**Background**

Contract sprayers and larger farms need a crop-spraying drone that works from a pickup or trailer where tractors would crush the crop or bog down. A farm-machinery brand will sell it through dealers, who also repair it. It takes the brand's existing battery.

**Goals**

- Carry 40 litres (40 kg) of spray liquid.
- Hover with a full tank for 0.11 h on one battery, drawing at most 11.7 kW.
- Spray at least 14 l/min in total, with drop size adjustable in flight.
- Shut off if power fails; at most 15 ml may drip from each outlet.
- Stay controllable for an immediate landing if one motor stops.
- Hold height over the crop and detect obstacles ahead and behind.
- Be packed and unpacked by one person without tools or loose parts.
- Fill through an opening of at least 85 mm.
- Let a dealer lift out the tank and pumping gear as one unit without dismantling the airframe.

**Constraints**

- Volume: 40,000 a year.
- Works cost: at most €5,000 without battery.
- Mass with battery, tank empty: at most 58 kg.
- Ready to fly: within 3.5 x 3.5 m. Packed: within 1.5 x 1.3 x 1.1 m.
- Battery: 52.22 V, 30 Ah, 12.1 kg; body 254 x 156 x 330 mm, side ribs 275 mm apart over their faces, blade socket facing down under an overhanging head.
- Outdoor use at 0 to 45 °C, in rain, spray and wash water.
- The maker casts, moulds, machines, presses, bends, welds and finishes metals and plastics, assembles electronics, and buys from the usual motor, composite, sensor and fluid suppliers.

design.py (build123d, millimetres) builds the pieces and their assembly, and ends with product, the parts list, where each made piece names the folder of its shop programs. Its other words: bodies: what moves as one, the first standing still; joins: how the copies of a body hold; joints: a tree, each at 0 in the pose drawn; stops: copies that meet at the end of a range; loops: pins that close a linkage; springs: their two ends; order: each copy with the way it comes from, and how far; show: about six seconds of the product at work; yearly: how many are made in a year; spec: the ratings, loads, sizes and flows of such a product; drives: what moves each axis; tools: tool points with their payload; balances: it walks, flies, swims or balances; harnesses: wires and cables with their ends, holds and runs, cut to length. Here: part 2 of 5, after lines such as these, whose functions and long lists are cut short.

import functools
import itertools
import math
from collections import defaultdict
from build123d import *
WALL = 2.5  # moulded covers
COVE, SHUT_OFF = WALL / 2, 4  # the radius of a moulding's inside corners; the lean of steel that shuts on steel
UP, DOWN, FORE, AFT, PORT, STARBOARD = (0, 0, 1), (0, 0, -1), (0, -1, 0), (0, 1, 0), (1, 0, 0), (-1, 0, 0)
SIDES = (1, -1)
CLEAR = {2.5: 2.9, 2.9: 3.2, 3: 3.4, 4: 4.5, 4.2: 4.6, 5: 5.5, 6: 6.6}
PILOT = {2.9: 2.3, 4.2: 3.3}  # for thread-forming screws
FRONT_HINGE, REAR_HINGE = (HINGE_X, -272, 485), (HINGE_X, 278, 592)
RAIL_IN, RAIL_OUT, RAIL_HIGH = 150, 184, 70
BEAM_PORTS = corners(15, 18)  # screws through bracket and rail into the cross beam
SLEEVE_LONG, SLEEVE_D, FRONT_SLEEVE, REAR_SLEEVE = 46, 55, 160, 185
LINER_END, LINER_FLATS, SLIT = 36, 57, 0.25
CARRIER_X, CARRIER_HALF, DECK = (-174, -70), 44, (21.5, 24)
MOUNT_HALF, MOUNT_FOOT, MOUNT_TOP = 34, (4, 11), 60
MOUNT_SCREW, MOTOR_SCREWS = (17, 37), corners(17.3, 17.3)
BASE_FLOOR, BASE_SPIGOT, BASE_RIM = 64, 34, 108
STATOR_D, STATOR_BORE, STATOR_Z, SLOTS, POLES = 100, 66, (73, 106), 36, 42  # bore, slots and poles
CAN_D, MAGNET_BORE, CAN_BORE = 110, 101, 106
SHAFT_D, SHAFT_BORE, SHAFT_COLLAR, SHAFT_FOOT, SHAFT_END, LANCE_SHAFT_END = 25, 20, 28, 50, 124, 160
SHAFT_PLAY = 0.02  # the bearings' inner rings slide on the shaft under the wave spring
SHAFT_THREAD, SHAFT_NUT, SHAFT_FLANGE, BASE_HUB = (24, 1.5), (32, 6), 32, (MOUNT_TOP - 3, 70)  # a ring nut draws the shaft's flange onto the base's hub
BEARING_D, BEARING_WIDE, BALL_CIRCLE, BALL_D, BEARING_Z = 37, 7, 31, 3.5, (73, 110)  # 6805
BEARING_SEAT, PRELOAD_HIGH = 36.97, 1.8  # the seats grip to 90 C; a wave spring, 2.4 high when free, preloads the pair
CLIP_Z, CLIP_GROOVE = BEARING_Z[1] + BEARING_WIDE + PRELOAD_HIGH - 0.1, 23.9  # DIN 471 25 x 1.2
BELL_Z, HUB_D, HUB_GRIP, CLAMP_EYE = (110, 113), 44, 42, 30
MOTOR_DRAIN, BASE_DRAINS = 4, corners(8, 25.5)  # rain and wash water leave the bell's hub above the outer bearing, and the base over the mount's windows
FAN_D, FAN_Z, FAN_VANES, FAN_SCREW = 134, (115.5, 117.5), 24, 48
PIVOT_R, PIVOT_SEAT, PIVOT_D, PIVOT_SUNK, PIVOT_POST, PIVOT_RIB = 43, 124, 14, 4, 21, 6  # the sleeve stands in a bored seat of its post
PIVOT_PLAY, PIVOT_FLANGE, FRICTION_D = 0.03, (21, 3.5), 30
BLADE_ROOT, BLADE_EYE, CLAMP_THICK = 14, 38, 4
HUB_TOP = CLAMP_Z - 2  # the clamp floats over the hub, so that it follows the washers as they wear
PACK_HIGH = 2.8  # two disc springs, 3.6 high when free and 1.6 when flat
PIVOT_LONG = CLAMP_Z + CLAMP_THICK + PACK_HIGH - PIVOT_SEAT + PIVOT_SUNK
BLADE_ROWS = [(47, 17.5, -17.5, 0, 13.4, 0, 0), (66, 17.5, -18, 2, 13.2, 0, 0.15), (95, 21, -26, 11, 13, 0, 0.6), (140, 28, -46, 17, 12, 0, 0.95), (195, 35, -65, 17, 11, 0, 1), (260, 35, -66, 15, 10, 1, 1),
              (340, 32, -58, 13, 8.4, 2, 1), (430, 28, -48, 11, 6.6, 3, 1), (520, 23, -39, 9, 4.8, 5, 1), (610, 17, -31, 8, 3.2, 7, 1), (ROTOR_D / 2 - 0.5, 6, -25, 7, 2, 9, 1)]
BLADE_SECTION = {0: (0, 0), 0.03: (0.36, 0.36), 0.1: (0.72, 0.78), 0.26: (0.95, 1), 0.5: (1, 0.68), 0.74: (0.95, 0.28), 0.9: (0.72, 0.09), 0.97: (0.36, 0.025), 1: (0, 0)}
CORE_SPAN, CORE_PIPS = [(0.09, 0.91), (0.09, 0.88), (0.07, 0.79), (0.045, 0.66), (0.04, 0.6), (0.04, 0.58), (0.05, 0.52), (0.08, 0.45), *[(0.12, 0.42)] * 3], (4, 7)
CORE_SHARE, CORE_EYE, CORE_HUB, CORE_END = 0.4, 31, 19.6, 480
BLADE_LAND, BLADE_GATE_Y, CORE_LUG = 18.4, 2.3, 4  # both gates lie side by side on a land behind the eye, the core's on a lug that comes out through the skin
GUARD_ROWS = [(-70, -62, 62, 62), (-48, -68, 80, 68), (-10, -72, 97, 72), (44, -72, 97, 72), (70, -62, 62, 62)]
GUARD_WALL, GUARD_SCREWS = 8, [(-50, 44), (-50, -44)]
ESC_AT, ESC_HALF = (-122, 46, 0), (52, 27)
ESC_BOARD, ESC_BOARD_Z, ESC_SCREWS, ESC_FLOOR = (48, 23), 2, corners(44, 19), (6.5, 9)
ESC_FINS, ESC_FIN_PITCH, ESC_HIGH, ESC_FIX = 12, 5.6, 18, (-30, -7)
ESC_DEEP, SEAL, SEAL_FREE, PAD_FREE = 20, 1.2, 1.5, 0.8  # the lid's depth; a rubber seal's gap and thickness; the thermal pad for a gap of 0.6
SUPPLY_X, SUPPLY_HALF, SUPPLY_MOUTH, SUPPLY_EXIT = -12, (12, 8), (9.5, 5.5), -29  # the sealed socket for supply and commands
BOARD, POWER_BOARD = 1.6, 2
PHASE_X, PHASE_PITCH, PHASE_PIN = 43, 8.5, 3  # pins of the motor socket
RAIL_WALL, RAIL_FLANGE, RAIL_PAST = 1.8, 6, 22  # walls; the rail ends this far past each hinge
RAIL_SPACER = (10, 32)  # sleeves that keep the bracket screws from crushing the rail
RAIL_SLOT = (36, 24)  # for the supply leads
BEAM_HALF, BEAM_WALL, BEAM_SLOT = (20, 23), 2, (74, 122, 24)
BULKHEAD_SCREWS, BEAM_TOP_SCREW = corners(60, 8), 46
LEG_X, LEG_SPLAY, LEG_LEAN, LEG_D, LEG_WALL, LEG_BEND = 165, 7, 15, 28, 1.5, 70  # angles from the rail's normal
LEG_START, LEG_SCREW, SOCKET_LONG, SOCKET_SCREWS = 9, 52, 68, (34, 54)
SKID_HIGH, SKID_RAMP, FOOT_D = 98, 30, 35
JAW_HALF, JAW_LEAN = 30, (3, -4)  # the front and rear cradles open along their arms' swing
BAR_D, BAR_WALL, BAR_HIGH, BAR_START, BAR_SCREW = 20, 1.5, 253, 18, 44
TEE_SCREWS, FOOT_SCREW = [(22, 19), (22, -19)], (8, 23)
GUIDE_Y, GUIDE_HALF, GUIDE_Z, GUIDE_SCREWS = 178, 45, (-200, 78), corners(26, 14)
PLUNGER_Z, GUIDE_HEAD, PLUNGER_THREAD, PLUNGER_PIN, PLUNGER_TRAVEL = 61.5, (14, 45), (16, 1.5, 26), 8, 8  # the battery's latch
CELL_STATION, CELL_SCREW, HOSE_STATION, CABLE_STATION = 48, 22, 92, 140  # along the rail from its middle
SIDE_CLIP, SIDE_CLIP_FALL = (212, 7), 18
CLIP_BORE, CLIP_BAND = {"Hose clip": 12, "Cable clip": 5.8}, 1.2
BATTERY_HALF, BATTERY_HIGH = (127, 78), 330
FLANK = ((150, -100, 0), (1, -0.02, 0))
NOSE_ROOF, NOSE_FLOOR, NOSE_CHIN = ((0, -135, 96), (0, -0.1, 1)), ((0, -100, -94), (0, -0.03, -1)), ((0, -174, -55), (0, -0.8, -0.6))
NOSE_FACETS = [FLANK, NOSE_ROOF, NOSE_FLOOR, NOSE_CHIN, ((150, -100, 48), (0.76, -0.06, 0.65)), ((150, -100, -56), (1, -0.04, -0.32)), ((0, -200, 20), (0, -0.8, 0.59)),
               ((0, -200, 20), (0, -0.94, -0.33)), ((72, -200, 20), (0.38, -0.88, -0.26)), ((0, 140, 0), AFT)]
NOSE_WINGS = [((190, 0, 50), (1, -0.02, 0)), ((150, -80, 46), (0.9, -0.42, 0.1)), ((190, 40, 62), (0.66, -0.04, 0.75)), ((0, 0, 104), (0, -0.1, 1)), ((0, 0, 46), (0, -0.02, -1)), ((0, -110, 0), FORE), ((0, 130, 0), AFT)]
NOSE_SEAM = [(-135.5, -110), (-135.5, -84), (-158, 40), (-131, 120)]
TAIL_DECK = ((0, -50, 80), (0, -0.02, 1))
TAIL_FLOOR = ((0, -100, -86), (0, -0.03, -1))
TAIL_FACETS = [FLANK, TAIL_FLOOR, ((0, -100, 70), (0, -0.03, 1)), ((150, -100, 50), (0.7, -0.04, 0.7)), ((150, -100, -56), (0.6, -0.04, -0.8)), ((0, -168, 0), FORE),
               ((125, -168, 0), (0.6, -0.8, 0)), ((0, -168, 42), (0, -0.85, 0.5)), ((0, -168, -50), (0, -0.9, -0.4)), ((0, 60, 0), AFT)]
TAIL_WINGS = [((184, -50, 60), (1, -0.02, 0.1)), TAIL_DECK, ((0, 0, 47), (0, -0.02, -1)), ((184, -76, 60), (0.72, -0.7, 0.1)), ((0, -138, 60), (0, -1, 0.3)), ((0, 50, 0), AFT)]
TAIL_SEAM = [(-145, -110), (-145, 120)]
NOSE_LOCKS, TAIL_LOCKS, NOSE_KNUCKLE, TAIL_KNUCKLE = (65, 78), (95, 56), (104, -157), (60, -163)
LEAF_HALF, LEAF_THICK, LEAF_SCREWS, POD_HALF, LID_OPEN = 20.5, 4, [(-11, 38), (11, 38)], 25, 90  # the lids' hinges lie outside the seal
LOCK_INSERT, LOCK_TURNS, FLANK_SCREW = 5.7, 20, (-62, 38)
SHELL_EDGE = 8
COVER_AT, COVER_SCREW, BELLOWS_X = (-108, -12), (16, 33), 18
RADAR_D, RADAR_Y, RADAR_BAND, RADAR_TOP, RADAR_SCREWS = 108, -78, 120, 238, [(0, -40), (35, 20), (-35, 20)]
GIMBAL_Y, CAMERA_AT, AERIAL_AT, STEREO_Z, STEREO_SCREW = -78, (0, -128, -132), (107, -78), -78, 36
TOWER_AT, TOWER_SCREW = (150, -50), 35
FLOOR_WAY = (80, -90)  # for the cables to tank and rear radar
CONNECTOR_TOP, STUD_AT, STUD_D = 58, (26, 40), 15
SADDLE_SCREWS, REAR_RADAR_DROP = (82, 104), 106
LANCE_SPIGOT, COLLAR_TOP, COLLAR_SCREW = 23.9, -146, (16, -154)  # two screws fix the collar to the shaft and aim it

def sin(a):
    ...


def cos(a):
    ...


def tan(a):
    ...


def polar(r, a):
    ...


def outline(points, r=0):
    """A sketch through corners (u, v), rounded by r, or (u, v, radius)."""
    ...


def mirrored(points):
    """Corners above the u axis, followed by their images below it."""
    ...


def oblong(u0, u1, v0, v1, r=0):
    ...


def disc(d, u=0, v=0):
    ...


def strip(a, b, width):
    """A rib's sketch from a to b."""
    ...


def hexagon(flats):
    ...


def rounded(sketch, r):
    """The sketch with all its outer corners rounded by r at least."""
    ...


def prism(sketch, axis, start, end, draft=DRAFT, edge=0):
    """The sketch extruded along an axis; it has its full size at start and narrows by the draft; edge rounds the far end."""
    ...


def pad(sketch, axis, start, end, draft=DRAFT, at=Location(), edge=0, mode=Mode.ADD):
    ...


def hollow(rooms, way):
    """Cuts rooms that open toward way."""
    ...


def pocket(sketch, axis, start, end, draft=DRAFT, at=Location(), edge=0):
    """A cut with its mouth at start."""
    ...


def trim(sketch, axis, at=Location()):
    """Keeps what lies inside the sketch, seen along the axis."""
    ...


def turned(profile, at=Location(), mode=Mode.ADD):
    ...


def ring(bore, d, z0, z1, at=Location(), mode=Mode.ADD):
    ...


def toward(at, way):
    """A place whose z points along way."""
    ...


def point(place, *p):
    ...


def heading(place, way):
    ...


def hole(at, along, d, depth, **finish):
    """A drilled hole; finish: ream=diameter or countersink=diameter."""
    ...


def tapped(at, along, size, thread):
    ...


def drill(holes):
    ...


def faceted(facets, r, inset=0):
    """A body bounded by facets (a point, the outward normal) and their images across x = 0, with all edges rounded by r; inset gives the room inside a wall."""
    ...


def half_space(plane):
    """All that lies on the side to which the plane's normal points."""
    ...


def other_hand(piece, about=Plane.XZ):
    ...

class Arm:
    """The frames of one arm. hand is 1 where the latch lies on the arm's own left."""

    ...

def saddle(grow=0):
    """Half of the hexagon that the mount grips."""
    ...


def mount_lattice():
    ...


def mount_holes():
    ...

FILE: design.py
def make_motor_mount(machined=True):
    z0, z1 = MOUNT_FOOT
    with BuildPart() as part:
        pad(oblong(-MOUNT_HALF, MOUNT_HALF, -43, 43), "z", z0, MOUNT_TOP)
        trim(outline([(-44, 0), (44, 0), (44, z1 - 2), (29, MOUNT_TOP), (-29, MOUNT_TOP), (-44, z1 - 2)]), "x")
        pocket([oblong(way * 14.5 - 13, way * 14.5 + 13, -31, 31, 2) for way in SIDES], "z", z0, MOUNT_TOP - 3)
        for side in SIDES:  # side windows, with a third frame between them
            pocket([oblong(way * 14.5 - 13, way * 14.5 + 13, side * 44 - 20, side * 44 + 20, 3) for way in SIDES], "z", MOUNT_TOP, z1)
        hollow(prism(saddle(), "x", -80, 80, 0), DOWN)
        pad([disc(10.5, *p) for p in MOTOR_SCREWS], "z", MOUNT_TOP - 3, MOUNT_TOP - 8, 2)
        pocket(disc(BASE_SPIGOT + 0.4), "z", MOUNT_TOP, 20)
        pocket([disc(CLEAR[5] + 0.4, side * MOUNT_SCREW[0], side * MOUNT_SCREW[1]) for side in SIDES], "z", z1, z0, 1.5)
        for side in SIDES:
            cells = [prism(cell, "x", side * MOUNT_HALF, side * 25.5, 2) for cell in mount_lattice()]
            hollow([cell.fillet(1.2, cell.edges().group_by(Axis.X)[1]) for cell in cells], (side, 0, 0))
        if machined:
            drill(mount_holes())
    return part.part


def make_motor_base(machined=True):
    z0, seat, top, hub = MOUNT_TOP, STATOR_BORE / 2, STATOR_Z[1] - 4, BASE_HUB[1]
    with BuildPart() as part:
        turned([(11.7, BASE_HUB[0]), (BASE_SPIGOT / 2 - 0.1, BASE_HUB[0]), (BASE_SPIGOT / 2, z0), (35, z0), (35.1, z0 + 2), (34.8, STATOR_Z[0] + 0.4), (seat + 0.8, STATOR_Z[0] + 0.4), (seat + 0.3, top),
                (30.6, top), (29.7, BASE_FLOOR + 0.6), (29.1, BASE_FLOOR), (17.1, BASE_FLOOR), (16.5, BASE_FLOOR + 0.6), (16.2, hub + 0.4), (12.1, hub + 0.4)])
        turned([(48, z0 + 2), (BASE_RIM / 2, z0 + 2), (BASE_RIM / 2 - 0.1, z0 + 5.5), (48.2, z0 + 5.5)])
        pad([strip(polar(33, 60 * k), polar(50, 60 * k), 5) for k in range(6)], "z", z0 + 2, z0 + 5, 2)
        pocket([disc(CLEAR[5] + 0.3, *p) for p in MOTOR_SCREWS], "z", BASE_FLOOR, z0, 2)
        pocket([disc(MOTOR_DRAIN, *p) for p in BASE_DRAINS], "z", BASE_FLOOR, z0, 2)
        split(bisect_by=Plane((BASE_RIM / 2 - 0.3, 0, z0 + 2), z_dir=(1, 0, 0.012)), keep=Keep.BOTTOM)  # land for the gate
        if machined:
            turned([(seat, STATOR_Z[0]), (36, STATOR_Z[0]), (36, top + 1), (seat - 1.5, top + 1), (seat, top - 0.5)], mode=Mode.SUBTRACT)
            turned([(0, 50), (SHAFT_D / 2, 50), (SHAFT_D / 2, hub - 0.5), (SHAFT_D / 2 + 0.5, hub), (18, hub), (18, hub + 1), (0, hub + 1)], mode=Mode.SUBTRACT)
    return part.part


def shaft_profile(end):
    """The outside, from the threaded foot over the press seat and the flange to the free end."""
    r, press, thread, (low, hub) = (SHAFT_D - SHAFT_PLAY) / 2, SHAFT_D / 2 + 0.025, SHAFT_THREAD[0] / 2, BASE_HUB
    foot = [(thread - 1, SHAFT_FOOT), (thread, SHAFT_FOOT + 1), (thread, low + 2), (press, low + 3), (press, hub)]
    flange = [(SHAFT_FLANGE / 2, hub), (SHAFT_FLANGE / 2, BEARING_Z[0] - 0.6), (SHAFT_COLLAR / 2, BEARING_Z[0] - 0.6), (SHAFT_COLLAR / 2, BEARING_Z[0])]
    tip = [(r, end - 1), (r - 1, end)] if end == SHAFT_END else [(r, end - 18), (LANCE_SPIGOT / 2, end - 17.5), (LANCE_SPIGOT / 2, end - 0.5), (LANCE_SPIGOT / 2 - 0.5, end)]
    return [*foot, *flange, (r, BEARING_Z[0]), *tip]


def motor_shaft(end):
    with BuildPart() as part:
        turned([(SHAFT_BORE / 2, SHAFT_FOOT), *shaft_profile(end), (SHAFT_BORE / 2, end)])
        ring(CLIP_GROOVE, 30, CLIP_Z, CLIP_Z + 1.3, mode=Mode.SUBTRACT)
    return part.part


def make_motor_shaft():
    return motor_shaft(SHAFT_END)


def lance_shaft_holes():
    return [tapped((0, side * LANCE_SPIGOT / 2, -COLLAR_SCREW[1]), (0, -side, 0), 4, 4) for side in SIDES]


def make_lance_shaft():
    with BuildPart() as part:
        add(motor_shaft(LANCE_SHAFT_END))
        drill(lance_shaft_holes())
    return part.part


def shaft_nut_holes():
    """The thread, and two holes for a pin spanner."""
    (size, pitch), (d, high) = SHAFT_THREAD, SHAFT_NUT
    return [hole((0, 0, 0), UP, size - pitch, high + 6, tap=size, pitch=pitch, tap_depth=high + 3), *(hole((side * (size + d) / 4, 0, 0), UP, 2, 2.5) for side in SIDES)]


def make_shaft_nut():
    with BuildPart() as part:
        ring(SHAFT_BORE, SHAFT_NUT[0], 0, SHAFT_NUT[1])
        drill(shaft_nut_holes())
    return part.part


def make_motor_stator():
    r = STATOR_D / 2
    with BuildPart() as part:
        ring(STATOR_BORE, STATOR_D, *STATOR_Z)
        slot = outline(mirrored([(37, 1.2), (r - 1.8, 2.2), (r - 1.5, 0.8), (r + 1, 0.8)]))
        pocket([Rot(Z=360 / SLOTS * k) * slot for k in range(SLOTS)], "z", *STATOR_Z, 0)
    return part.part


def make_motor_winding():
    z0, z1 = STATOR_Z
    slots = [Rot(Z=360 / SLOTS * k) for k in range(SLOTS)]
    with BuildPart() as part:
        turned([(37, z0), (48.5, z0), (48.5, z0 - 2.5), (47, z0 - 4), (38.5, z0 - 4), (37, z0 - 2.5)])
        turned([(37, z1), (48.5, z1), (48.5, z1 + 1), (47, z1 + 2.5), (38.5, z1 + 2.5), (37, z1 + 1)])
        pad(outline(mirrored([(37.3, 1), (48, 2)])), "z", z0, z1, 0, slots)
    return part.part


def make_motor_rotor():
    with BuildPart() as part:
        ring(MAGNET_BORE, CAN_D, *STATOR_Z)
        pocket([Rot(Z=360 / POLES * k) * oblong(49, CAN_BORE / 2 - 0.2, -0.6, 0.6) for k in range(POLES)], "z", *STATOR_Z, 0)
        ring(CAN_BORE, CAN_D, STATOR_Z[1], BELL_Z[0])
    return part.part


def make_motor_bearing_inner():
    with BuildPart() as part:
        ring(SHAFT_D, 28.8, 0, BEARING_WIDE)
        with Locations((0, 0, BEARING_WIDE / 2)):
            Torus(BALL_CIRCLE / 2, BALL_D / 2 + 0.05, mode=Mode.SUBTRACT)
    return part.part


def make_motor_bearing_outer():
    with BuildPart() as part:
        ring(29, BEARING_D, 0, BEARING_WIDE)
        chamfer(part.edges().filter_by(GeomType.CIRCLE).group_by(SortBy.RADIUS)[-1], 0.3)
        with Locations((0, 0, BEARING_WIDE / 2)):
            Torus(BALL_CIRCLE / 2, BALL_D / 2)  # the row of balls
    return part.part


def make_wave_spring():
    with BuildPart() as part:
        ring(SHAFT_D + 0.2, 28.6, 0, PRELOAD_HIGH)
    return part.part


def bell_holes():
    drains = [hole((0, side * HUB_D / 2, BEARING_Z[1] + BEARING_WIDE + MOTOR_DRAIN / 2), (0, -side, 0), MOTOR_DRAIN, 5) for side in SIDES]
    return [*drains, *(tapped((side * PIVOT_R, 0, PIVOT_SEAT - PIVOT_SUNK), DOWN, 6, 12) for side in SIDES), *(tapped((0, side * FAN_SCREW, BELL_Z[1]), DOWN, 3, 4.5) for side in SIDES)]


def make_motor_bell(machined=True):
    z0, z1 = BELL_Z
    foot, seat, hub, low, high = BEARING_Z[0], BEARING_SEAT / 2, HUB_D / 2, BEARING_Z[0] + BEARING_WIDE, BEARING_Z[1]
    with BuildPart() as part:
        turned([(seat - 0.3, foot), (hub - 0.6, foot), (hub, z0 - 1), (hub + 1, z0), (50.3, z0), (50.5, z0 - 3.5), (CAN_BORE / 2 + 0.3, z0 - 3.5), (CAN_BORE / 2 + 0.4, z0 - 0.3), (CAN_D / 2, z0 - 0.3), (CAN_D / 2 - 0.1, z1),
                (hub + 0.6, z1), (hub, z1 + 0.6), (hub - 0.4, HUB_TOP), (seat - 0.3, HUB_TOP), (seat - 0.8, high + 0.4), (16.9, high + 0.4), (16.3, low - 0.4), (seat - 0.6, low - 0.4)])
        pad([disc(PIVOT_POST + 1, side * PIVOT_R) for side in SIDES], "z", z1, PIVOT_SEAT, 2)
        pad([strip((side * (hub - 1), 0), (side * (PIVOT_R - 6), 0), PIVOT_RIB) for side in SIDES], "z", z1, PIVOT_SEAT - 0.5, 2)  # tie the posts to the hub
        pocket([disc(PIVOT_D - 0.6, side * PIVOT_R) for side in SIDES], "z", PIVOT_SEAT, PIVOT_SEAT - PIVOT_SUNK + 0.4, 3)
        pocket(outline(mirrored([(27, 6), (45, 13)]), 3), "z", z1, z0 - 1, 2, [Rot(Z=a) for a in (50, 130, 230, 310)])  # cooling air
        split(bisect_by=Plane((CAN_D / 2 - 0.3, 0, z0), z_dir=(1, 0, 0.012)), keep=Keep.BOTTOM)  # land for the gate
        if machined:
            turned([(0, foot), (seat + 0.5, foot), (seat, foot + 0.5), (seat, low), (0, low)], mode=Mode.SUBTRACT)
            turned([(0, HUB_TOP), (seat + 0.5, HUB_TOP), (seat, HUB_TOP - 0.5), (seat, high), (0, high)], mode=Mode.SUBTRACT)
            ring(CAN_BORE - 0.06, CAN_D + 2, z0 - 4, z0, mode=Mode.SUBTRACT)
            ring(HUB_GRIP, HUB_D + 2, foot, foot + 20, mode=Mode.SUBTRACT)
            pocket([disc(PIVOT_D, side * PIVOT_R) for side in SIDES], "z", PIVOT_SEAT, PIVOT_SEAT - PIVOT_SUNK, 0)
            drill(bell_holes())
        else:
            pocket([disc(4.6, side * PIVOT_R) for side in SIDES], "z", PIVOT_SEAT, z0, 1.5)
    return part.part


def make_motor_circlip():
    with BuildPart() as part:
        pad([disc(29, -0.5), disc(5, 14, 3.2), disc(5, 14, -3.2)], "z", 0, 1.2, 0)
        pocket([disc(CLIP_GROOVE), disc(2, 14.2, 3.2), disc(2, 14.2, -3.2), oblong(0, 20, -0.9, 0.9)], "z", 0, 1.2, 0)
    return part.part


def make_motor_fan():
    z0, z1 = FAN_Z
    with BuildPart() as part:
        turned([(HUB_D / 2 + 0.3, z0), (FAN_D / 2, z0), (FAN_D / 2, z1 - 0.6), (FAN_D / 2 - 0.6, z1), (HUB_D / 2 + 0.3, z1)])
        pad([strip(polar(55.5, 360 / FAN_VANES * k), polar(66.5, 360 / FAN_VANES * k), 1.4) for k in range(FAN_VANES)], "z", z0, 108)
        pad([disc(7, 0, side * FAN_SCREW) for side in SIDES], "z", z0, BELL_Z[1])
        pocket([s for side in SIDES for s in (disc(PIVOT_POST + 1.4, side * PIVOT_R), strip((side * 21, 0), (side * PIVOT_R, 0), PIVOT_RIB + 0.4), disc(CLEAR[3], 0, side * FAN_SCREW))], "z", BELL_Z[1], z1, 0)
    return part.part


def clamp_outline():
    end = PIVOT_R + FRICTION_D / 2
    return [(end, -13, 14), (end, 13, 14), (0, 28, 26), (-end, 13, 14), (-end, -13, 14), (0, -28, 26)]


def clamp_holes():
    return [hole((side * PIVOT_R, 0, CLAMP_THICK), DOWN, PIVOT_D - 0.25, CLAMP_THICK + 1, ream=PIVOT_D) for side in SIDES]


def make_propeller_clamp():
    with BuildPart() as part:
        pad(outline(clamp_outline()), "z", 0, CLAMP_THICK, 0)
        pocket(disc(CLAMP_EYE), "z", 0, CLAMP_THICK, 0)
        drill(clamp_holes())
    return part.part


def pivot_profile():
    r, (flange, thick) = (PIVOT_D - PIVOT_PLAY) / 2, PIVOT_FLANGE
    return [(r - 0.4, 0), (r, 0.4), (r, PIVOT_LONG), (flange / 2, PIVOT_LONG), (flange / 2, PIVOT_LONG + thick)]


def make_pivot_sleeve():
    """Bell and clamp carry its two ends; the screw only draws it onto its seat."""
    with BuildPart() as part:
        turned([(CLEAR[6] / 2, 0), *pivot_profile(), (CLEAR[6] / 2, PIVOT_LONG + PIVOT_FLANGE[1])])
    return part.part


def make_disc_spring_pair():
    with BuildPart() as part:
        turned([(7.1, 0), (14, PACK_HIGH / 2 - 0.8), (14, PACK_HIGH / 2 + 0.8), (7.1, PACK_HIGH), (7.1, PACK_HIGH - 0.8), (13.4, PACK_HIGH / 2), (7.1, 0.8)])
    return part.part


def make_friction_washer():
    with BuildPart() as part:
        ring(PIVOT_D + 0.3, FRICTION_D, 0, 1)
    return part.part


def camber_point(row, s, lift=0):
    """A point of a blade section, s from 0 at the leading to 1 at the trailing edge; lift 1 is on its back, -1 on its face."""
    r, lead, trail, angle, thick, rise, share = row
    a, b = next((a, b) for a, b in itertools.pairwise(BLADE_SECTION) if s <= b)
    neck, foil = (p + (q - p) * (s - a) / (b - a) for p, q in zip(BLADE_SECTION[a], BLADE_SECTION[b]))
    y = lead + (trail - lead) * s
    half = 0.4 + (thick / 2 - 0.4) * (neck + (foil - neck) * share)
    return Vector(r - PIVOT_R, y, rise + y * tan(angle) + 0.008 * angle * (lead - trail) * s * (1 - s) + lift * half)


def blade_section(row, stations, share=1):
    back, face = ([camber_point(row, s, side * share) for s in stations] for side in SIDES)
    spacing = [round((s - stations[0]) / (stations[-1] - stations[0]), 3) for s in stations]
    return Face(Wire([Edge.make_spline(back, parameters=spacing), Edge.make_line(back[-1], face[-1]), Edge.make_spline(face, parameters=spacing), Edge.make_line(face[0], back[0])]))


def core_body(proud=0):
    with BuildPart() as part:
        loft([blade_section(row, [a + (b - a) * k / 4 for k in range(5)], CORE_SHARE) for row, (a, b) in zip(BLADE_ROWS, CORE_SPAN)])
        split(bisect_by=Plane.YZ.offset(CORE_END - PIVOT_R), keep=Keep.BOTTOM)
        for side in SIDES:
            pad(disc(CORE_EYE), "z", 0, side * CORE_SHARE * BLADE_ROOT / 2, 2)
            pad(disc(CORE_HUB), "z", 0, side * (BLADE_ROOT / 2 + proud), 2)
    return part.part


def core_pips():
    feet = [camber_point(BLADE_ROWS[k], 0.26) for k in CORE_PIPS]
    lug = oblong(-BLADE_EYE / 2 - 1, 2 - CORE_EYE / 2, -BLADE_GATE_Y - CORE_LUG / 2, CORE_LUG / 2 - BLADE_GATE_Y)
    return [*(prism(disc(3.5, foot.X, foot.Y), "z", foot.Z + side / 2, foot.Z + side * 8, 4) for foot in feet for side in SIDES), *(prism(lug, "z", 0, side * CORE_LUG / 2, 2) for side in SIDES)]


def pivot_bore():
    for side in SIDES:
        pocket(disc(PIVOT_D + 0.3), "z", side * BLADE_ROOT / 2, 0, 0.6)


def make_blade_core_ccw():
    body, whole = core_body(), whole_blade(bored=False)
    with BuildPart() as part:
        add([body, *(pip & whole for pip in core_pips())])
        pivot_bore()
    return part.part


def make_blade_core_cw():
    return other_hand(make_blade_core_ccw())


def whole_blade(bored=True):
    """Along x from its pivot, with the leading edge toward +y. It is solid, eye and all: it pulls 4.3 kN at 2,100 rpm."""
    with BuildPart() as part:
        loft([blade_section(row, list(BLADE_SECTION)) for row in BLADE_ROWS])
        for side in SIDES:
            pad(disc(BLADE_EYE) - oblong(-BLADE_EYE, -BLADE_LAND, -10, 10), "z", 0, side * BLADE_ROOT / 2, 2)
        if bored:
            pivot_bore()
    return part.part


@functools.cache
def make_blade_ccw():
    core, whole = core_body(proud=1), whole_blade(bored=False)
    with BuildPart() as part:
        add(whole)
        add(core, mode=Mode.SUBTRACT)
        add(core_pips(), mode=Mode.SUBTRACT)
    return part.part


def make_blade_cw():
    return other_hand(make_blade_ccw())


def guard_body(inset=0):
    ovals = [Wire([Edge.make_ellipse((x1 - x0) / 2 - inset + 0.1, half - inset, Plane(((x0 + x1) / 2, 0, z)))]) for z, x0, x1, half in GUARD_ROWS]
    return Solid.make_loft(ovals, ruled=True)


@functools.cache
def make_left_mount_guard():
    end = CARRIER_X[1] + 0.5
    with BuildPart() as part:
        add(guard_body())
        pad(oblong(end - 14, -22, -35, 35, 10), "y", 0, 71, 2)
        room = guard_body(GUARD_WALL) & prism(oblong(end + 7, 120, -61, 61), "y", -90, 90, 0)
        hollow(room - [prism(disc(22, *p), "y", 70, -1) for p in GUARD_SCREWS], FORE)
        pocket(oblong(end + 7, -26, -29, 29), "y", 0, 64, 2)
        pocket(oblong(end - 8, end + 16, -19, 19), "y", 0, 63, SHUT_OFF)
        hollow([prism(disc(56.1), "x", end - 40, end + 12, 0), *(prism(disc(BASE_RIM + 0.1), "z", side * (MOUNT_TOP - 3), side * 110, 0) for side in SIDES)], FORE)
        pocket([disc(CLEAR[4], *p) for p in GUARD_SCREWS], "y", 0, 12, 0)
        pocket([disc(12, *p) for p in GUARD_SCREWS], "y", 80, 12)
        trim(oblong(end, 120, 0, 90), "z")
    return part.part


def make_right_mount_guard():
    return other_hand(make_left_mount_guard())


# ---------------------------------------------------------------- speed controller
def case_holes():
    return [tapped((x, y, ESC_BOARD_Z + BOARD), UP, 2.5, 6.5) for x, y in ESC_SCREWS]


def socket_mouth(grow=0):
    """The notch in the case's end that the gasket's collar fills."""
    return outline([(-15 - grow, SEAL), (15 + grow, SEAL), (14.4 + grow, ESC_HIGH - 2 + grow), (-14.4 - grow, ESC_HIGH - 2 + grow)])


def make_controller_case(machined=True):
    x, y = ESC_HALF
    with BuildPart() as part:
        pad(oblong(-x, x, -y, y, 5), "z", SEAL, ESC_FLOOR[1], 2)
        pad(oblong(34, x - 0.3, -17, 17, 2), "z", ESC_FLOOR[1] - 0.5, ESC_HIGH, 2)  # hood over the motor socket
        pad([oblong(-32 + ESC_FIN_PITCH * k, -30 + ESC_FIN_PITCH * k, 1 - y, y - 1) for k in range(ESC_FINS)], "z", ESC_FLOOR[1], ESC_HIGH, 2)
        pocket(oblong(2 - x, x - 2, 2 - y, y - 2, 3), "z", SEAL, ESC_FLOOR[0], 3)
        hollow(prism(socket_mouth(), "x", 30, x + 3, 0) & prism(oblong(36, x + 9, -20, 20), "z", 0, ESC_HIGH, 2), DOWN)
        pad([disc(6.4, *p) for p in ESC_SCREWS], "z", ESC_FLOOR[0], ESC_BOARD_Z + BOARD, 3)
        pocket([oblong(-46, -40, 9 * k - 3, 9 * k + 3, 1) for k in (-1, 0, 1)], "z", ESC_FLOOR[0], ESC_FLOOR[1], 3)  # lamp windows
        if machined:
            drill(case_holes())
    return part.part


def make_controller_gasket():
    """Round the case's rim and, as a collar, round the motor socket."""
    x, y = ESC_HALF
    with BuildPart() as part:
        pad(oblong(-x, x, -y, y, 5), "z", 0, SEAL_FREE, 0)
        pocket(oblong(2.6 - x, x - 2.6, 2.6 - y, y - 2.6, 2.4), "z", 0, SEAL_FREE, 0)
        add(prism(socket_mouth(SEAL_FREE - SEAL), "x", 30, x + 3, 0) & prism(oblong(x - 2.6, x, -20, 20), "z", SEAL, ESC_HIGH))
        pocket(Pos(0, ESC_BOARD_Z + BOARD) * phase_shell(), "x", x + 1, x - 3, 0)
    return part.part


def esc_lid_holes():
    return [hole((ESC_FIX[0], side * DECK[0], ESC_FIX[1]), (0, -side, 0), PILOT[2.9], 7.5) for side in SIDES]


def supply_outline(half, r=0):
    return oblong(SUPPLY_X - half[0], SUPPLY_X + half[0], -half[1], half[1], r)


def make_controller_lid(machined=True):
    x, y = ESC_HALF
    well = [outline(mirrored([(39 - t, DECK[0] - t, 4 - t), (t - 39, DECK[0] - t, 4 - t), (t - 39, 14.8 - t, 1.5 + t), (t - 49.2, 14.8 - t, 4 - t)])) for t in (0, 2)]  # for the capacitors
    with BuildPart() as part:
        pad(oblong(-x, x, -y, y, 5), "z", 0, -2)
        pad(well[0], "z", -2, -ESC_DEEP, edge=3)
        fillet(part.faces().filter_by(Plane.XY).sort_by(Axis.Z)[1].inner_wires()[0].edges(), 1)
        pocket(well[1], "z", 0, 2 - ESC_DEEP, edge=1)
        pad([oblong(ESC_FIX[0] - 2.9, ESC_FIX[0] + 2.9, side * 12.4, side * 20) for side in SIDES], "z", 2 - ESC_DEEP, -3)
        pad([disc(6, *p) for p in ESC_SCREWS], "z", 0, ESC_BOARD_Z)
        pocket([disc(CLEAR[2.5], *p) for p in ESC_SCREWS], "z", -2, ESC_BOARD_Z, 0)
        pocket([supply_outline(SUPPLY_MOUTH), supply_outline((SUPPLY_MOUTH[0] + 0.7, 2.3))], "z", 2 - ESC_DEEP, -ESC_DEEP, 0)
        if machined:
            drill(esc_lid_holes())
    return part.part


def make_supply_socket():
    face = 2 - ESC_DEEP + SEAL
    with BuildPart() as part:
        pad(supply_outline(SUPPLY_HALF, 2), "z", ESC_BOARD_Z, face, 0)
        pocket(supply_outline(SUPPLY_MOUTH), "z", face, -4, 0)
        pocket(supply_outline((SUPPLY_MOUTH[0] + 1, 2.1)), "z", -7.05, -4, 0)
    return part.part


def make_supply_socket_seal():
    with BuildPart() as part:
        pad(supply_outline(SUPPLY_HALF, 2) - supply_outline(SUPPLY_MOUTH), "z", 2 - ESC_DEEP + SEAL, 2 - ESC_DEEP + SEAL - SEAL_FREE, 0)
    return part.part


def make_supply_plug():
    """Its wires leave toward the arm's root."""
    x, y = SUPPLY_MOUTH
    latch = ((x - 1.1, -ESC_DEEP), (x - 1.1, -4.5), (x - 0.4, -4.5), (x + 0.5, -7), (x - 0.1, -7), (x - 0.1, -ESC_DEEP))
    with BuildPart() as part:
        pad(supply_outline(SUPPLY_HALF, 2), "z", -ESC_DEEP, SUPPLY_EXIT - 6, 0, edge=1.5)
        pad(supply_outline((x - 2.5, y - 0.1), 1), "z", -ESC_DEEP, -5, 0)
        pad([outline([(SUPPLY_X + side * u, z) for u, z in latch]) for side in SIDES], "y", -2, 2, 0)
    return part.part


def bare_board(half, holes, d, thick=BOARD):
    with BuildPart() as part:
        pad(oblong(-half[0], half[0], -half[1], half[1]), "z", 0, thick, 0)
        pocket([disc(d, *p) for p in holes], "z", 0, thick, 0)
    return part.part


def make_controller_board():
    with BuildPart() as part:
        add(bare_board(ESC_BOARD, ESC_SCREWS, 2.7))
        pocket([disc(PHASE_PIN, PHASE_X, k * PHASE_PITCH) for k in (-1, 0, 1)], "z", 0, BOARD, 0)
        pocket([disc(3.6, SUPPLY_X - 3.5 + side * 4) for side in SIDES], "z", 0, BOARD, 0)
    return part.part


def make_thermal_pad():
    """Between the MOSFETs and the finned case."""
    with BuildPart() as part:
        pad(oblong(7, 35, -19, 19), "z", ESC_FLOOR[0], ESC_FLOOR[0] - PAD_FREE, 0)
    return part.part


def make_controller_lens():
    with BuildPart() as part:
        pad(oblong(-7, 7, -24, 24, 4), "z", 0, 9, 2)
        fillet(part.edges().group_by(Axis.Z)[-1], 2.5)
        pocket(oblong(-5.2, 5.2, -22.2, 22.2, 2.2), "z", 0, 7.2, 2, edge=0.9)
    return part.part


def phase_shell():
    return oblong(-13, 13, 0, 11, 1)


def make_phase_socket():
    with BuildPart() as part:
        pad(phase_shell(), "x", 38, 54, 0)
        pocket(oblong(-11.5, 11.5, 1.5, 9.5), "x", 54, 42, 0)
        pocket(oblong(-12.2, 12.2, 3.4, 7.6), "x", 45.05, 42, 0)
    return part.part


def make_phase_plug():
    with BuildPart() as part:
        pad(oblong(-14, 14, -1, 12, 4), "x", 54, 64, 0)
        pad(oblong(-12, 12, -0.5, 11.5, 5), "x", 64, 72, 4)
        pad(oblong(-9, 9, 1.6, 9.4, 1), "x", 54, 43, 0)
        pad([outline([(x, side * y) for x, y in ((54, 10.4), (42.5, 10.4), (42.5, 11.1), (45, 12), (45, 11.4), (54, 11.4))]) for side in SIDES], "z", 3.5, 7.5, 0)  # latches
    return part.part


# ---------------------------------------------------------------- centre frame and landing gear
RAIL_SLOPE = math.degrees(math.atan2(REAR_HINGE[2] - FRONT_HINGE[2], REAR_HINGE[1] - FRONT_HINGE[1]))
RAIL_HALF = math.dist(FRONT_HINGE, REAR_HINGE) / 2
RAIL_WIDE = RAIL_OUT - RAIL_IN
NOSE, TAIL = Pos(0, *FRONT_HINGE[1:]), Pos(0, *REAR_HINGE[1:]) * Rot(Z=180)  # the cross beams; -y points away from the tank


def rail_place(side):
    return Pos(side * (RAIL_IN + RAIL_OUT) / 2, *((a + b) / 2 for a, b in zip(FRONT_HINGE[1:], REAR_HINGE[1:]))) * Rot(X=RAIL_SLOPE)


def rail_level(y):
    return FRONT_HINGE[2] + (y - FRONT_HINGE[1]) * tan(RAIL_SLOPE)


def cradle_place(arm):
    """On the rail's outer face beside the folded sleeve: x outward, z toward the rail."""
    sleeve = arm.folded * arm.sleeve
    _, y, z = sleeve.position
    along = heading(sleeve, PORT)
    return Plane((arm.side * RAIL_OUT, y, z), x_dir=(arm.side, 0, 0), z_dir=(0, -along.Z, along.Y)).location


def cradle_sizes(rear):
    """How far the folded tube stands off the rail, and the heights of the two screws."""
    arm = Arm(rear, 1)
    seen = rail_place(1).inverse() * cradle_place(arm)
    middle = round(-seen.position.Z / heading(seen, UP).Z)
    return (arm.folded * arm.sleeve).position.X - RAIL_OUT, (middle - 6, middle + 22)


def guide_place(side):
    return Pos(side * RAIL_IN, GUIDE_Y, rail_level(GUIDE_Y)) * Rot(Z=180 if side > 0 else 0)

def side_clip_place(side):
    """On the rail's outer face; it aims the hose at the rear hinge."""
    return rail_place(side) * Pos(side * RAIL_WIDE / 2, *SIDE_CLIP) * Rot(X=-SIDE_CLIP_FALL) * Plane((0, 0, 0), x_dir=UP, z_dir=(-side, 0, 0)).location


def rail_holes():
    own, x, z, holes = rail_place(1).inverse(), RAIL_WIDE / 2, RAIL_HIGH / 2, []
    for rear, end in ((False, -1), (True, 1)):
        _, y0, z0 = REAR_HINGE if rear else FRONT_HINGE
        holes += [hole(point(own, RAIL_OUT, y0 + u, z0 + v), STARBOARD, *size) for u, v in BEAM_PORTS for size in ((CLEAR[5], RAIL_WIDE + 1), (RAIL_SPACER[0] + 0.2, 3))]
        holes += [tapped((LEG_X - RAIL_IN - x, end * (RAIL_HALF - s), -z), UP, 5, 8) for s in SOCKET_SCREWS]
        holes += [hole(point(own * cradle_place(Arm(rear, 1)), 0, 0, h), STARBOARD, PILOT[4.2], 3) for h in cradle_sizes(rear)[1]]
    holes += [hole(point(own * guide_place(1), 0, u, v), PORT, PILOT[4.2], 3) for u, v in GUIDE_SCREWS] + [hole((own * side_clip_place(1)).position, STARBOARD, PILOT[4.2], 3)]
    return [*holes, *(tapped((0, CELL_STATION + side * CELL_SCREW, z), DOWN, 4, 8) for side in SIDES), *(tapped((0, y, -z), UP, 4, 8) for y in (HOSE_STATION, CABLE_STATION))]


def rail_section():
    x, z = RAIL_WIDE / 2, RAIL_HIGH / 2
    return oblong(-x, x, -z, z, 3), oblong(RAIL_WALL - x, x - RAIL_WALL, RAIL_FLANGE - z, z - RAIL_FLANGE, 1.5)


@functools.cache
def make_left_side_rail():
    outer, inner = rail_section()
    half = RAIL_HALF * cos(RAIL_SLOPE) + RAIL_PAST
    with BuildPart() as part:
        pad(outer, "y", -400, 400, 0)
        pocket(inner, "y", -400, 400, 0)
        trim(oblong(-half, half, -200, 200), "x", Rot(X=-RAIL_SLOPE))
        long, wide = RAIL_SLOT
        pocket([oblong(end * RAIL_HALF - long / 2, end * RAIL_HALF + long / 2, -wide / 2, wide / 2, wide / 2) for end in SIDES], "x", -20, -10, 0)
        drill(rail_holes())
    return part.part


def make_right_side_rail():
    return other_hand(make_left_side_rail(), Plane.YZ)


def make_rail_spacer():
    with BuildPart() as part:
        ring(5.3, RAIL_SPACER[0], 0, RAIL_SPACER[1])
    return part.part


def beam_section():
    """The outside, and the voids: the middle and four screw ports."""
    (y, z), (u, v) = BEAM_HALF, BEAM_PORTS[0]
    quarter = [(y - BEAM_WALL, v - 4.6, 1), (u - 4.6, v - 4.6, 4.5), (u - 4.6, z - BEAM_WALL, 1)]
    middle = mirrored([*quarter, *((-a, b, r) for a, b, r in reversed(quarter))])
    return oblong(-y, y, -z, z, 4), [outline(middle), *(disc(4.2, *p) for p in BEAM_PORTS)]


def beam_holes():
    return [*(tapped((side * RAIL_IN, u, v), (-side, 0, 0), 5, 18) for side in SIDES for u, v in BEAM_PORTS),
            *(hole((x, -BEAM_HALF[0], z), AFT, PILOT[4.2], 3) for x, z in BULKHEAD_SCREWS), *(hole((side * BEAM_TOP_SCREW, 0, BEAM_HALF[1]), DOWN, PILOT[4.2], 3) for side in SIDES)]


def make_cross_beam():
    outer, voids = beam_section()
    x0, x1, wide = BEAM_SLOT
    with BuildPart() as part:
        pad(outer, "x", -RAIL_IN, RAIL_IN, 0)
        pocket(voids, "x", -RAIL_IN, RAIL_IN, 0)
        pocket([oblong(side * x0, side * x1, -wide / 2, wide / 2, wide / 2) for side in SIDES], "y", -22, -16, 0)
        drill(beam_holes())
    return part.part


def socket_seat(rear, side):
    """Under the rail at a hinge, y toward the tank."""
    return rail_place(0) * Pos(side * LEG_X, RAIL_HALF if rear else -RAIL_HALF, -RAIL_HIGH / 2) * Rot(Z=180 * rear)


def leg_turn(hand):
    return Rot(Y=-hand * LEG_SPLAY) * Rot(X=-LEG_LEAN)


def leg_place(rear, side):
    return socket_seat(rear, side) * leg_turn(-side if rear else side)


def socket_holes():
    seat = leg_turn(1).inverse()
    return [hole(point(seat, 0, s, 0), heading(seat, DOWN), CLEAR[5], 4.5) for s in SOCKET_SCREWS]


@functools.cache
def make_leg_socket_a(machined=True):
    """Built along the leg."""
    seat = leg_turn(1).inverse()
    with BuildPart() as part:
        pad(disc(35), "z", 8, -SOCKET_LONG, 0.6, edge=1)
        for side in SIDES:
            add(prism(oblong(side * 9.8, side * 13.5, 8, 80), "z", 24, -SOCKET_LONG, 0.6) & prism(outline([(0, 24), (61, 24), (59, 6), (23, 4 - SOCKET_LONG, 8), (0, 4 - SOCKET_LONG)]), "x", -30, 30, 0))
        add(prism(oblong(-14.5, 14.5, 0, 64, 4), "z", 24, -12) & seat * half_space(Plane.XY.offset(-4)))
        split(bisect_by=Plane(seat), keep=Keep.BOTTOM)
        between = [e for e in part.edges() if e.length > 15 and abs((e @ 0.5).X) < 11.5 and 10 < (e @ 0.5).Y < 40 and not e.is_closed]
        fillet([e for e in between if e.is_interior], 1.5)  # where the gussets meet tube and seat
        pocket(disc(LEG_D + 1.1), "z", -SOCKET_LONG, -LEG_START, 0.5)
        pocket(disc(LEG_D + 1), "z", 8, -LEG_START - 1, 5)  # narrows to the tube's stop
        pocket(disc(CLEAR[4], 0, -LEG_SCREW), "x", 20, 10, 0, [Location(), Rot(Z=180)])
        if machined:
            drill(socket_holes())
    return part.part


def make_leg_socket_b(machined=True):
    return other_hand(make_leg_socket_a(machined), Plane.YZ)


def hoop_place(side):
    """The plane of a landing hoop: x aft along the floor, y up."""
    leg = leg_place(False, side)
    normal = heading(leg, PORT)
    level = Vector(UP).cross(normal).normalized()
    up = normal.cross(level)
    return Plane(leg.position - up * (leg.position.Z / up.Z), x_dir=level, z_dir=normal).location


def hoop_corners():
    """The corners of the hoop's centre line, and the two points on it over the feet."""
    own, tops, knees, feet, ramps = hoop_place(1).inverse(), [], [], [], []
    low = FOOT_D / 2 / heading(hoop_place(1), AFT).Z
    for rear, inward in ((False, 1), (True, -1)):
        leg = own * leg_place(rear, 1)
        top, down, across = point(leg, 0, 0, -LEG_START), heading(leg, DOWN), heading(leg, AFT)
        beside = top + across * LEG_BEND
        centre = beside + down * ((low + LEG_BEND - beside.Y) / down.Y)
        ramp = Vector(inward * cos(SKID_RAMP), sin(SKID_RAMP))
        knee = centre - across * LEG_BEND + down * LEG_BEND * tan(down.get_angle(ramp) / 2)
        tops, knees, feet, ramps = [*tops, top], [*knees, knee], [*feet, Vector(centre.X, low)], [*ramps, knee + ramp * ((SKID_HIGH - knee.Y) / ramp.Y)]
    return [tops[0], knees[0], *ramps, knees[1], tops[1]], feet


def make_landing_hoop():
    points = [(p.X, p.Y) for p in hoop_corners()[0]]
    with BuildPart() as part:
        with BuildLine() as path:
            FilletPolyline(*points, radius=LEG_BEND)
        with BuildSketch(Plane(points[0], z_dir=Vector(points[1]) - Vector(points[0]))):
            Circle(LEG_D / 2)
            Circle(LEG_D / 2 - LEG_WALL, mode=Mode.SUBTRACT)
        sweep(path=path.wire())
        pocket([disc(CLEAR[4], *tuple(point(hoop_place(1).inverse() * leg_place(rear, 1), 0, 0, -LEG_SCREW))[:2]) for rear in (False, True)], "z", -20, 20, 0)
    return part.part


def make_foot_half():
    x, y = FOOT_SCREW
    with BuildPart() as part:
        add(Pos(0, LEG_BEND) * Solid.make_torus(LEG_BEND, FOOT_D / 2) & prism(outline([(-23, -20), (23, -20), (15, 24), (-15, 24)]), "z", 0, 20))
        pad(oblong(-14, 14, 15, 29, 4), "z", 0, 3)
        pad(disc(7, -x, y), "z", 0, 8)
        hollow(Pos(0, LEG_BEND) * Solid.make_torus(LEG_BEND, LEG_D / 2), DOWN)
        pocket([disc(CLEAR[2.9], x, y), disc(PILOT[2.9], -x, y)], "z", 9, 0, 0)
        split(bisect_by=Plane.XY.offset(SLIT), keep=Keep.TOP)
    return part.part


def tee_place(rear, side):
    """Where a crossbar meets a leg: x inward along the bar, y up the leg."""
    leg = leg_place(rear, side)
    up, inward = heading(leg, UP), Vector(-side, 0, 0)
    return Plane(leg.position + up * ((BAR_HIGH - leg.position.Z) / up.Z), x_dir=inward, z_dir=inward.cross(up)).location


def tee_half(d, boss):
    lean = Rot(Z=-math.degrees(math.asin(sin(LEG_SPLAY) * cos(LEG_LEAN))))
    with BuildPart() as part:
        add(lean * (prism(disc(LEG_D + 5), "y", -40, 40, 0) & prism(oblong(-30, 30, -36, 36), "z", 0, 20)))
        add(prism(disc(BAR_D + 5), "x", 0, 60, 0) & prism(oblong(0, 54, -20, 20), "z", 0, 20))
        pad(outline([(10, -30), (21, -30, 3), (40, -11), (40, 11), (25, 29, 3), (10, 29)]), "z", 0, 3)
        pad([disc(7, *p) for p in TEE_SCREWS], "z", 0, boss)
        pad(disc(9, BAR_SCREW), "z", 8, 13.5)
        hollow([lean * prism(disc(LEG_D), "y", -80, 80, 0), prism(disc(BAR_D), "x", 0, 100, 0)], DOWN)
        pocket([*(disc(d, *p) for p in TEE_SCREWS), disc(CLEAR[4], BAR_SCREW)], "z", 14, 0, 0)
        split(bisect_by=Plane.XY.offset(SLIT), keep=Keep.TOP)
    return part.part


def make_tee_clamp_cap():
    return tee_half(CLEAR[2.9], 8)


def make_tee_clamp_base():
    return other_hand(tee_half(PILOT[2.9], 9), Plane.XY)


def bar_half(rear):
    return tee_place(rear, 1).position.X - BAR_START


def bar_holes(rear):
    """The rear bar also carries the radar."""
    up = heading(tee_place(True, -1).inverse(), UP)
    ends = [hole((side * (bar_half(rear) + BAR_START - BAR_SCREW), 0, BAR_D / 2), DOWN, CLEAR[4], BAR_D + 1) for side in SIDES]
    return ends + [hole(Vector(x, 0, 0) + up * BAR_D / 2, -up, CLEAR[4], BAR_D + 1) for x in SADDLE_SCREWS if rear]


def crossbar(rear):
    with BuildPart() as part:
        ring(BAR_D - 2 * BAR_WALL, BAR_D, -bar_half(rear), bar_half(rear), Rot(Y=90))
        drill(bar_holes(rear))
    return part.part


def make_front_crossbar():
    return crossbar(False)


def make_rear_crossbar():
    return crossbar(True)


def cradle(rear):
    x, screws = cradle_sizes(rear)
    r, top = SLEEVE_D / 2 + 1, screws[1] + 10
    lean, rise = Pos(x, 0) * Rot(Z=JAW_LEAN[rear]) * Pos(-x, 0), 22 * tan(JAW_LEAN[rear])
    hook = outline([(0, top), (0, 12, 10), (x - 30, -r - 13, 30), (x + 22, rise - JAW_HALF - 9, 3), (x + 22, rise + JAW_HALF + 9, 3), (24, r + 13, 10), (6, top, 2)])
    ribs = [disc(2 * JAW_HALF + 4.8, x + 0.6), lean * oblong(x, x + 40, -JAW_HALF - 2.2, JAW_HALF + 2.2), oblong(x + 2.3, x + 4.1, -50, 50), oblong(-5, 50, screws[0] - 8.3, 200),
            *(strip((x + 20 * cos(a), 20 * sin(a)), (x + 90 * cos(a), 90 * sin(a)), 1.8) for a in (120, 148, 172, 200, 235))]
    cells = [rounded(cell, 1.7) for cell in (Face(hook.outer_wire().offset_2d(-2.6, Kind.INTERSECTION)) - ribs).faces() if cell.area > 30]
    with BuildPart() as part:
        for side in SIDES:
            pad(hook, "y", 0, side * 16)
        for side in SIDES:
            pocket(cells, "y", side * 16, side * 1.5, edge=COVE)
            pocket(lean * outline(mirrored([(x - r - 1.2, JAW_HALF, JAW_HALF), (x + 19, JAW_HALF, 4), (x + 30, JAW_HALF + 3)])), "y", side * 16, 0, 2)
        pocket([oblong(-13, 13, screws[0] - 6, screws[0] + 12, 2), oblong(-13, 13, screws[0] + 14.5, top - 2.5, 2)], "x", 36, 3.5, edge=COVE)
        pocket([disc(CLEAR[4.2], 0, h) for h in screws], "x", 4, 0, 0)
    return part.part


def make_front_arm_cradle():
    return cradle(False)


def make_rear_arm_cradle():
    return cradle(True)


def guide_holes():
    size, pitch, long = PLUNGER_THREAD
    return [hole((-GUIDE_HEAD[0], 0, PLUNGER_Z), PORT, size - pitch, long + 6, tap=size, pitch=pitch, tap_depth=long + 3)]


def make_battery_guide(machined=True):
    (z0, z1), y, (back, chin), boss = GUIDE_Z, GUIDE_HALF, GUIDE_HEAD, disc(22, 0, PLUNGER_Z)
    with BuildPart() as part:
        pad(oblong(-y, y, z0, z1, 4), "x", 0, 22)
        trim(outline([(0, z0 - 1), (22, z0 - 1), (22, z1 - 20), (8, z1 + 1), (0, z1 + 1)]), "y")
        pad(oblong(-y, y, chin, z1, 4), "x", 0, -back, edge=3)  # the head over the rail
        channel = prism(oblong(3 - y, y - 3, z0 + 3.6, z1 + 9), "x", 22, 12)
        hollow(channel.fillet(COVE, channel.edges().group_by(Axis.X)[0].filter_by(Axis.Z)), PORT)
        levels = (z0 + 1.5, -150, -105, -60, -25, 25, chin)
        pocket([oblong(side * 1.2, side * (y - 3.4), a + 2.6, b - 0.2, 2) for side in SIDES for a, b in zip(levels, levels[1:])], "x", 13, 2.5, edge=COVE)
        hollow([prism(oblong(side * 1.2, side * (y - 3.4), chin + 2.8, z1 - 3.2, 2), "x", 13, WALL - back, edge=COVE) - prism(boss, "x", -back, 14) for side in SIDES], PORT)
        pocket([disc(CLEAR[4.2], *p) for p in GUIDE_SCREWS], "x", 3, 0, 0)
        pocket(disc(14.2, 0, PLUNGER_Z), "x", 13, -back, 0.5)
        if machined:
            drill(guide_holes())
    return part.part


def make_plunger_body():
    size, _, long = PLUNGER_THREAD
    with BuildPart() as part:
        ring(0, size, -long, 0)
        pad(hexagon(19), "z", 0, 8, 0)
        pocket(disc(PLUNGER_PIN + 0.06), "z", 8, -long, 0)
    return part.part


def make_plunger_pin():
    r, tip = PLUNGER_PIN / 2, -PLUNGER_THREAD[2] - PLUNGER_TRAVEL
    with BuildPart() as part:
        turned([(0, tip), (r - 0.6, tip), (r, tip + 0.6), (r, 8), (9.6, 8), (9.6, 20, 6), (16, 27, 4), (11, 37, 10), (0, 37)])
    return part.part


def make_battery():
    """Stands on the guides' ledges; its head reaches aft over the connector."""
    (x, y), rib = BATTERY_HALF, RAIL_IN - 12.4
    deck = TAIL.position.Z + CONNECTOR_TOP - battery_place().position.Z
    with BuildPart() as part:
        pad(oblong(-x, x, -y, y, 14), "z", 0, BATTERY_HIGH, 0, edge=8)
        pad(oblong(-rib, rib, 3.6 - GUIDE_HALF, GUIDE_HALF - 3.6, 2), "z", 0, 280, 0)
        pad(oblong(-55, 55, y - 20, y + 42, 8), "z", deck, BATTERY_HIGH, 0, edge=6)
        pocket(oblong(-36, 36, y + 14, y + 30), "z", deck, deck + 17, 0)
        pad(outline([(-80, BATTERY_HIGH - 2), (-68, BATTERY_HIGH + 26, 12), (68, BATTERY_HIGH + 26, 12), (80, BATTERY_HIGH - 2)]), "y", -13, 13, 0)
        pocket(oblong(-56, 56, BATTERY_HIGH - 16, BATTERY_HIGH + 13, 8), "y", -45, 45, 0)
        pad(disc(16, 95, 30), "z", BATTERY_HIGH, BATTERY_HIGH + 1.5, 0)  # power button
        for side in SIDES:
            pocket([oblong(18 * k - 5, 18 * k + 5, 25, 245, 3) for k in range(-5, 6)], "y", side * y, side * (y - 4), 0)
            pocket(outline([(side * (rib - 9), 0), (side * rib, 0), (side * rib, 32)]), "y", -5, 5, 0)  # a ramp pushes the latch's pin back, and a hole takes it
            pocket(disc(PLUNGER_PIN + 1.2, 0, guide_place(1).position.Z + PLUNGER_Z - battery_place().position.Z), "x", side * rib, side * (rib - 9), 0)
    return part.part


def battery_place():
    return Pos(0, GUIDE_Y, rail_level(GUIDE_Y) + GUIDE_Z[0] + 3.78)


def p_clip(bore):
    """Its tab lies under z = 0, the hose or cable runs along y."""
    x, z = 8 + bore / 2, -bore / 2 - CLIP_BAND
    with BuildPart() as part:
        pad([disc(bore + 2 * CLIP_BAND, x, z), oblong(-6, x, -2 * CLIP_BAND, 0)], "y", -5, 5, 0)
        pocket(disc(bore, x, z), "y", -5, 5, 0)
        pocket(disc(CLEAR[4] - 0.2), "z", 0, -3, 0)
    return part.part


def make_hose_clip():
    return p_clip(CLIP_BORE["Hose clip"])


def make_cable_clip():
    return p_clip(CLIP_BORE["Cable clip"])


# ---------------------------------------------------------------- nose and tail
def on_facet(facet, x=None, y=None, z=None, x_dir=PORT):
    """A place on a facet, z outward; the coordinate that is left out follows from the facet."""
    at, normal, given = Vector(facet[0]), Vector(facet[1]).normalized(), (x, y, z)
    free = Vector(*(v is None for v in given))
    spot = Vector(*(v or 0 for v in given))
    return Plane(spot + free * ((at - spot).dot(normal) / free.dot(normal)), x_dir=x_dir, z_dir=normal).location


def cover_place(side):
    """x out of the flank, y toward the hinge."""
    place = on_facet(FLANK, None, *COVER_AT, x_dir=UP)
    (x, y, z), (i, j, _) = place.position, heading(place, UP)
    return Plane((side * x, y, z), x_dir=(side * i, j, 0), z_dir=(0, 0, side)).location


@functools.cache
def skin(tail, inset=0):
    facets, wings = (TAIL_FACETS, TAIL_WINGS) if tail else (NOSE_FACETS, NOSE_WINGS)
    wing = faceted(wings, 6, inset)
    if tail:  # the deck dips between the antennas
        wing -= faceted([((58, -50, 70), (0.6, 0.02, -0.8)), ((0, 0, 60), DOWN), ((0, 0, 120), UP), ((0, -200, 0), FORE), ((0, 100, 0), AFT)], 6, -inset) & half_space(Plane.XY.offset(62))
    return faceted(facets, SHELL_EDGE, inset) + wing


def seam_y(tail, z):
    seam = TAIL_SEAM if tail else NOSE_SEAM
    (y0, z0), (y1, z1) = next(pair for pair in zip(seam, seam[1:]) if z <= pair[1][1])
    return y0 + (y1 - y0) * (z - z0) / (z1 - z0)


def lid_side(tail, beyond=0):
    seam = [(y + beyond, z) for y, z in (TAIL_SEAM if tail else NOSE_SEAM)]
    return prism(outline([(seam[0][0], -300), *seam, (seam[-1][0], 300), (-400, 300), (-400, -300)]), "x", -400, 400, 0)


def frame_side(tail):
    """What a shell leaves free for the beam, the rails and the tank or battery."""
    if tail:
        return prism(outline([(-23, -300), (-23, 45 - 35 * tan(SHUT_OFF)), (12, 45), (4, 82), (4, 300), (300, 300), (300, -300)]), "x", -400, 400, 0) + prism(outline([(-62, -23), (62, -23), (90, 20), (-90, 20)]), "z", 0, 300, 0)
    low = prism(outline([(-23, -300), (-23, 36), (22, 44), (23, 52), (95, 59), (95, 300), (300, 300), (300, -300)]), "x", -400, 400, 0)
    flare = 154 + 80 * tan(SHUT_OFF)
    return low + prism(outline([(-62, -14), (62, -14), (154, 40, 10), (flare, 120), (-flare, 120), (-154, 40, 10)]), "z", 0, 300, 0)


def inward(place, spots, d):
    return [hole(point(place, *p, 0), heading(place, DOWN), d, WALL + 0.8) for p in spots]


def leaf_place(tail, side):
    """On the hinge's axis, in the plane of the floor."""
    x, y = TAIL_KNUCKLE if tail else NOSE_KNUCKLE
    return on_facet(TAIL_FLOOR if tail else NOSE_FLOOR, side * x, y) * Rot(X=180)


def knuckle_holes(tail):
    return [hole(point(leaf_place(tail, side), side * POD_HALF, 0, 0), (-side, 0, 0), 4.2, 2 * POD_HALF) for side in SIDES]


def leaf_holes():
    return [hole((LEAF_HALF, 0, 0), STARBOARD, 3.95, 2 * LEAF_HALF + 1)]


def make_lid_hinge(machined=True):
    """Its toe carries the open lid."""
    side_view = outline([(-12, -5), (-4.5, -5), (-4.5, 4.5, 4.4), (4.5, 4.5, 4.4), (4.5, -1), (26, -1), (28, 0), (46, 0), (46, -LEAF_THICK, 1.5), (30, -LEAF_THICK), (26, -5), (0.5, -5), (-4.5, -7.8), (-12, -7.8, 1.3)])
    with BuildPart() as part:
        for side in SIDES:
            pad(side_view, "x", 0, side * LEAF_HALF, 0.5)
        for side in SIDES:
            pocket(disc(3.8), "x", side * LEAF_HALF, 0, 0.5)
        pocket([disc(CLEAR[3], *p) for p in LEAF_SCREWS], "z", -LEAF_THICK - 1, 0, 0)
        if machined:
            drill(leaf_holes())
    return part.part


def flank_place(side):
    """On the floor of the screw's recess."""
    return cover_place(side) * toward((-0.8, FLANK_SCREW[0] - COVER_AT[0], side * (FLANK_SCREW[1] - COVER_AT[1])), PORT)


def lock_place(tail, side):
    """On the seam, z toward the lid."""
    x, z = TAIL_LOCKS if tail else NOSE_LOCKS
    return toward((side * x, seam_y(tail, z), z), FORE)


def cover_holes(d, start, depth):
    return [hole(point(cover_place(side), -start, COVER_SCREW[0], way * COVER_SCREW[1]), heading(cover_place(side), STARBOARD), d, depth) for side in SIDES for way in SIDES]


def shell_holes(tail):
    holes = cover_holes(CLEAR[2.9], 0, WALL + 0.8) + [h for side in SIDES for h in inward(flank_place(side), [(0, 0)], CLEAR[2.9])]
    holes += [hole(point(leaf_place(tail, side), *p, 0), heading(leaf_place(tail, side), UP), CLEAR[3], WALL + 0.8) for side in SIDES for p in LEAF_SCREWS]
    if tail:
        for side in SIDES:
            tower = on_facet(TAIL_DECK, side * TOWER_AT[0], TOWER_AT[1])
            holes += inward(tower, [(0, way * TOWER_SCREW) for way in SIDES], CLEAR[3]) + inward(tower, [(-side * 6, 0)], 12)
        return holes + inward(on_facet(TAIL_FLOOR, 0, FLOOR_WAY[1]), [(side * FLOOR_WAY[0], 0) for side in SIDES], 10)
    holes += inward(on_facet(NOSE_ROOF, 0, RADAR_Y), RADAR_SCREWS, CLEAR[4]) + inward(on_facet(NOSE_ROOF, 0, RADAR_Y), [(0, -20)], 16)
    holes += inward(on_facet(NOSE_FLOOR, 0, GIMBAL_Y), [(-24, 0), (24, 0)], CLEAR[4]) + inward(on_facet(NOSE_FLOOR, 0, GIMBAL_Y), [(0, 8)], 14)
    return holes + inward(on_facet(NOSE_FLOOR, 0, AERIAL_AT[1]), [(side * AERIAL_AT[0], 0) for side in SIDES], 6.6)
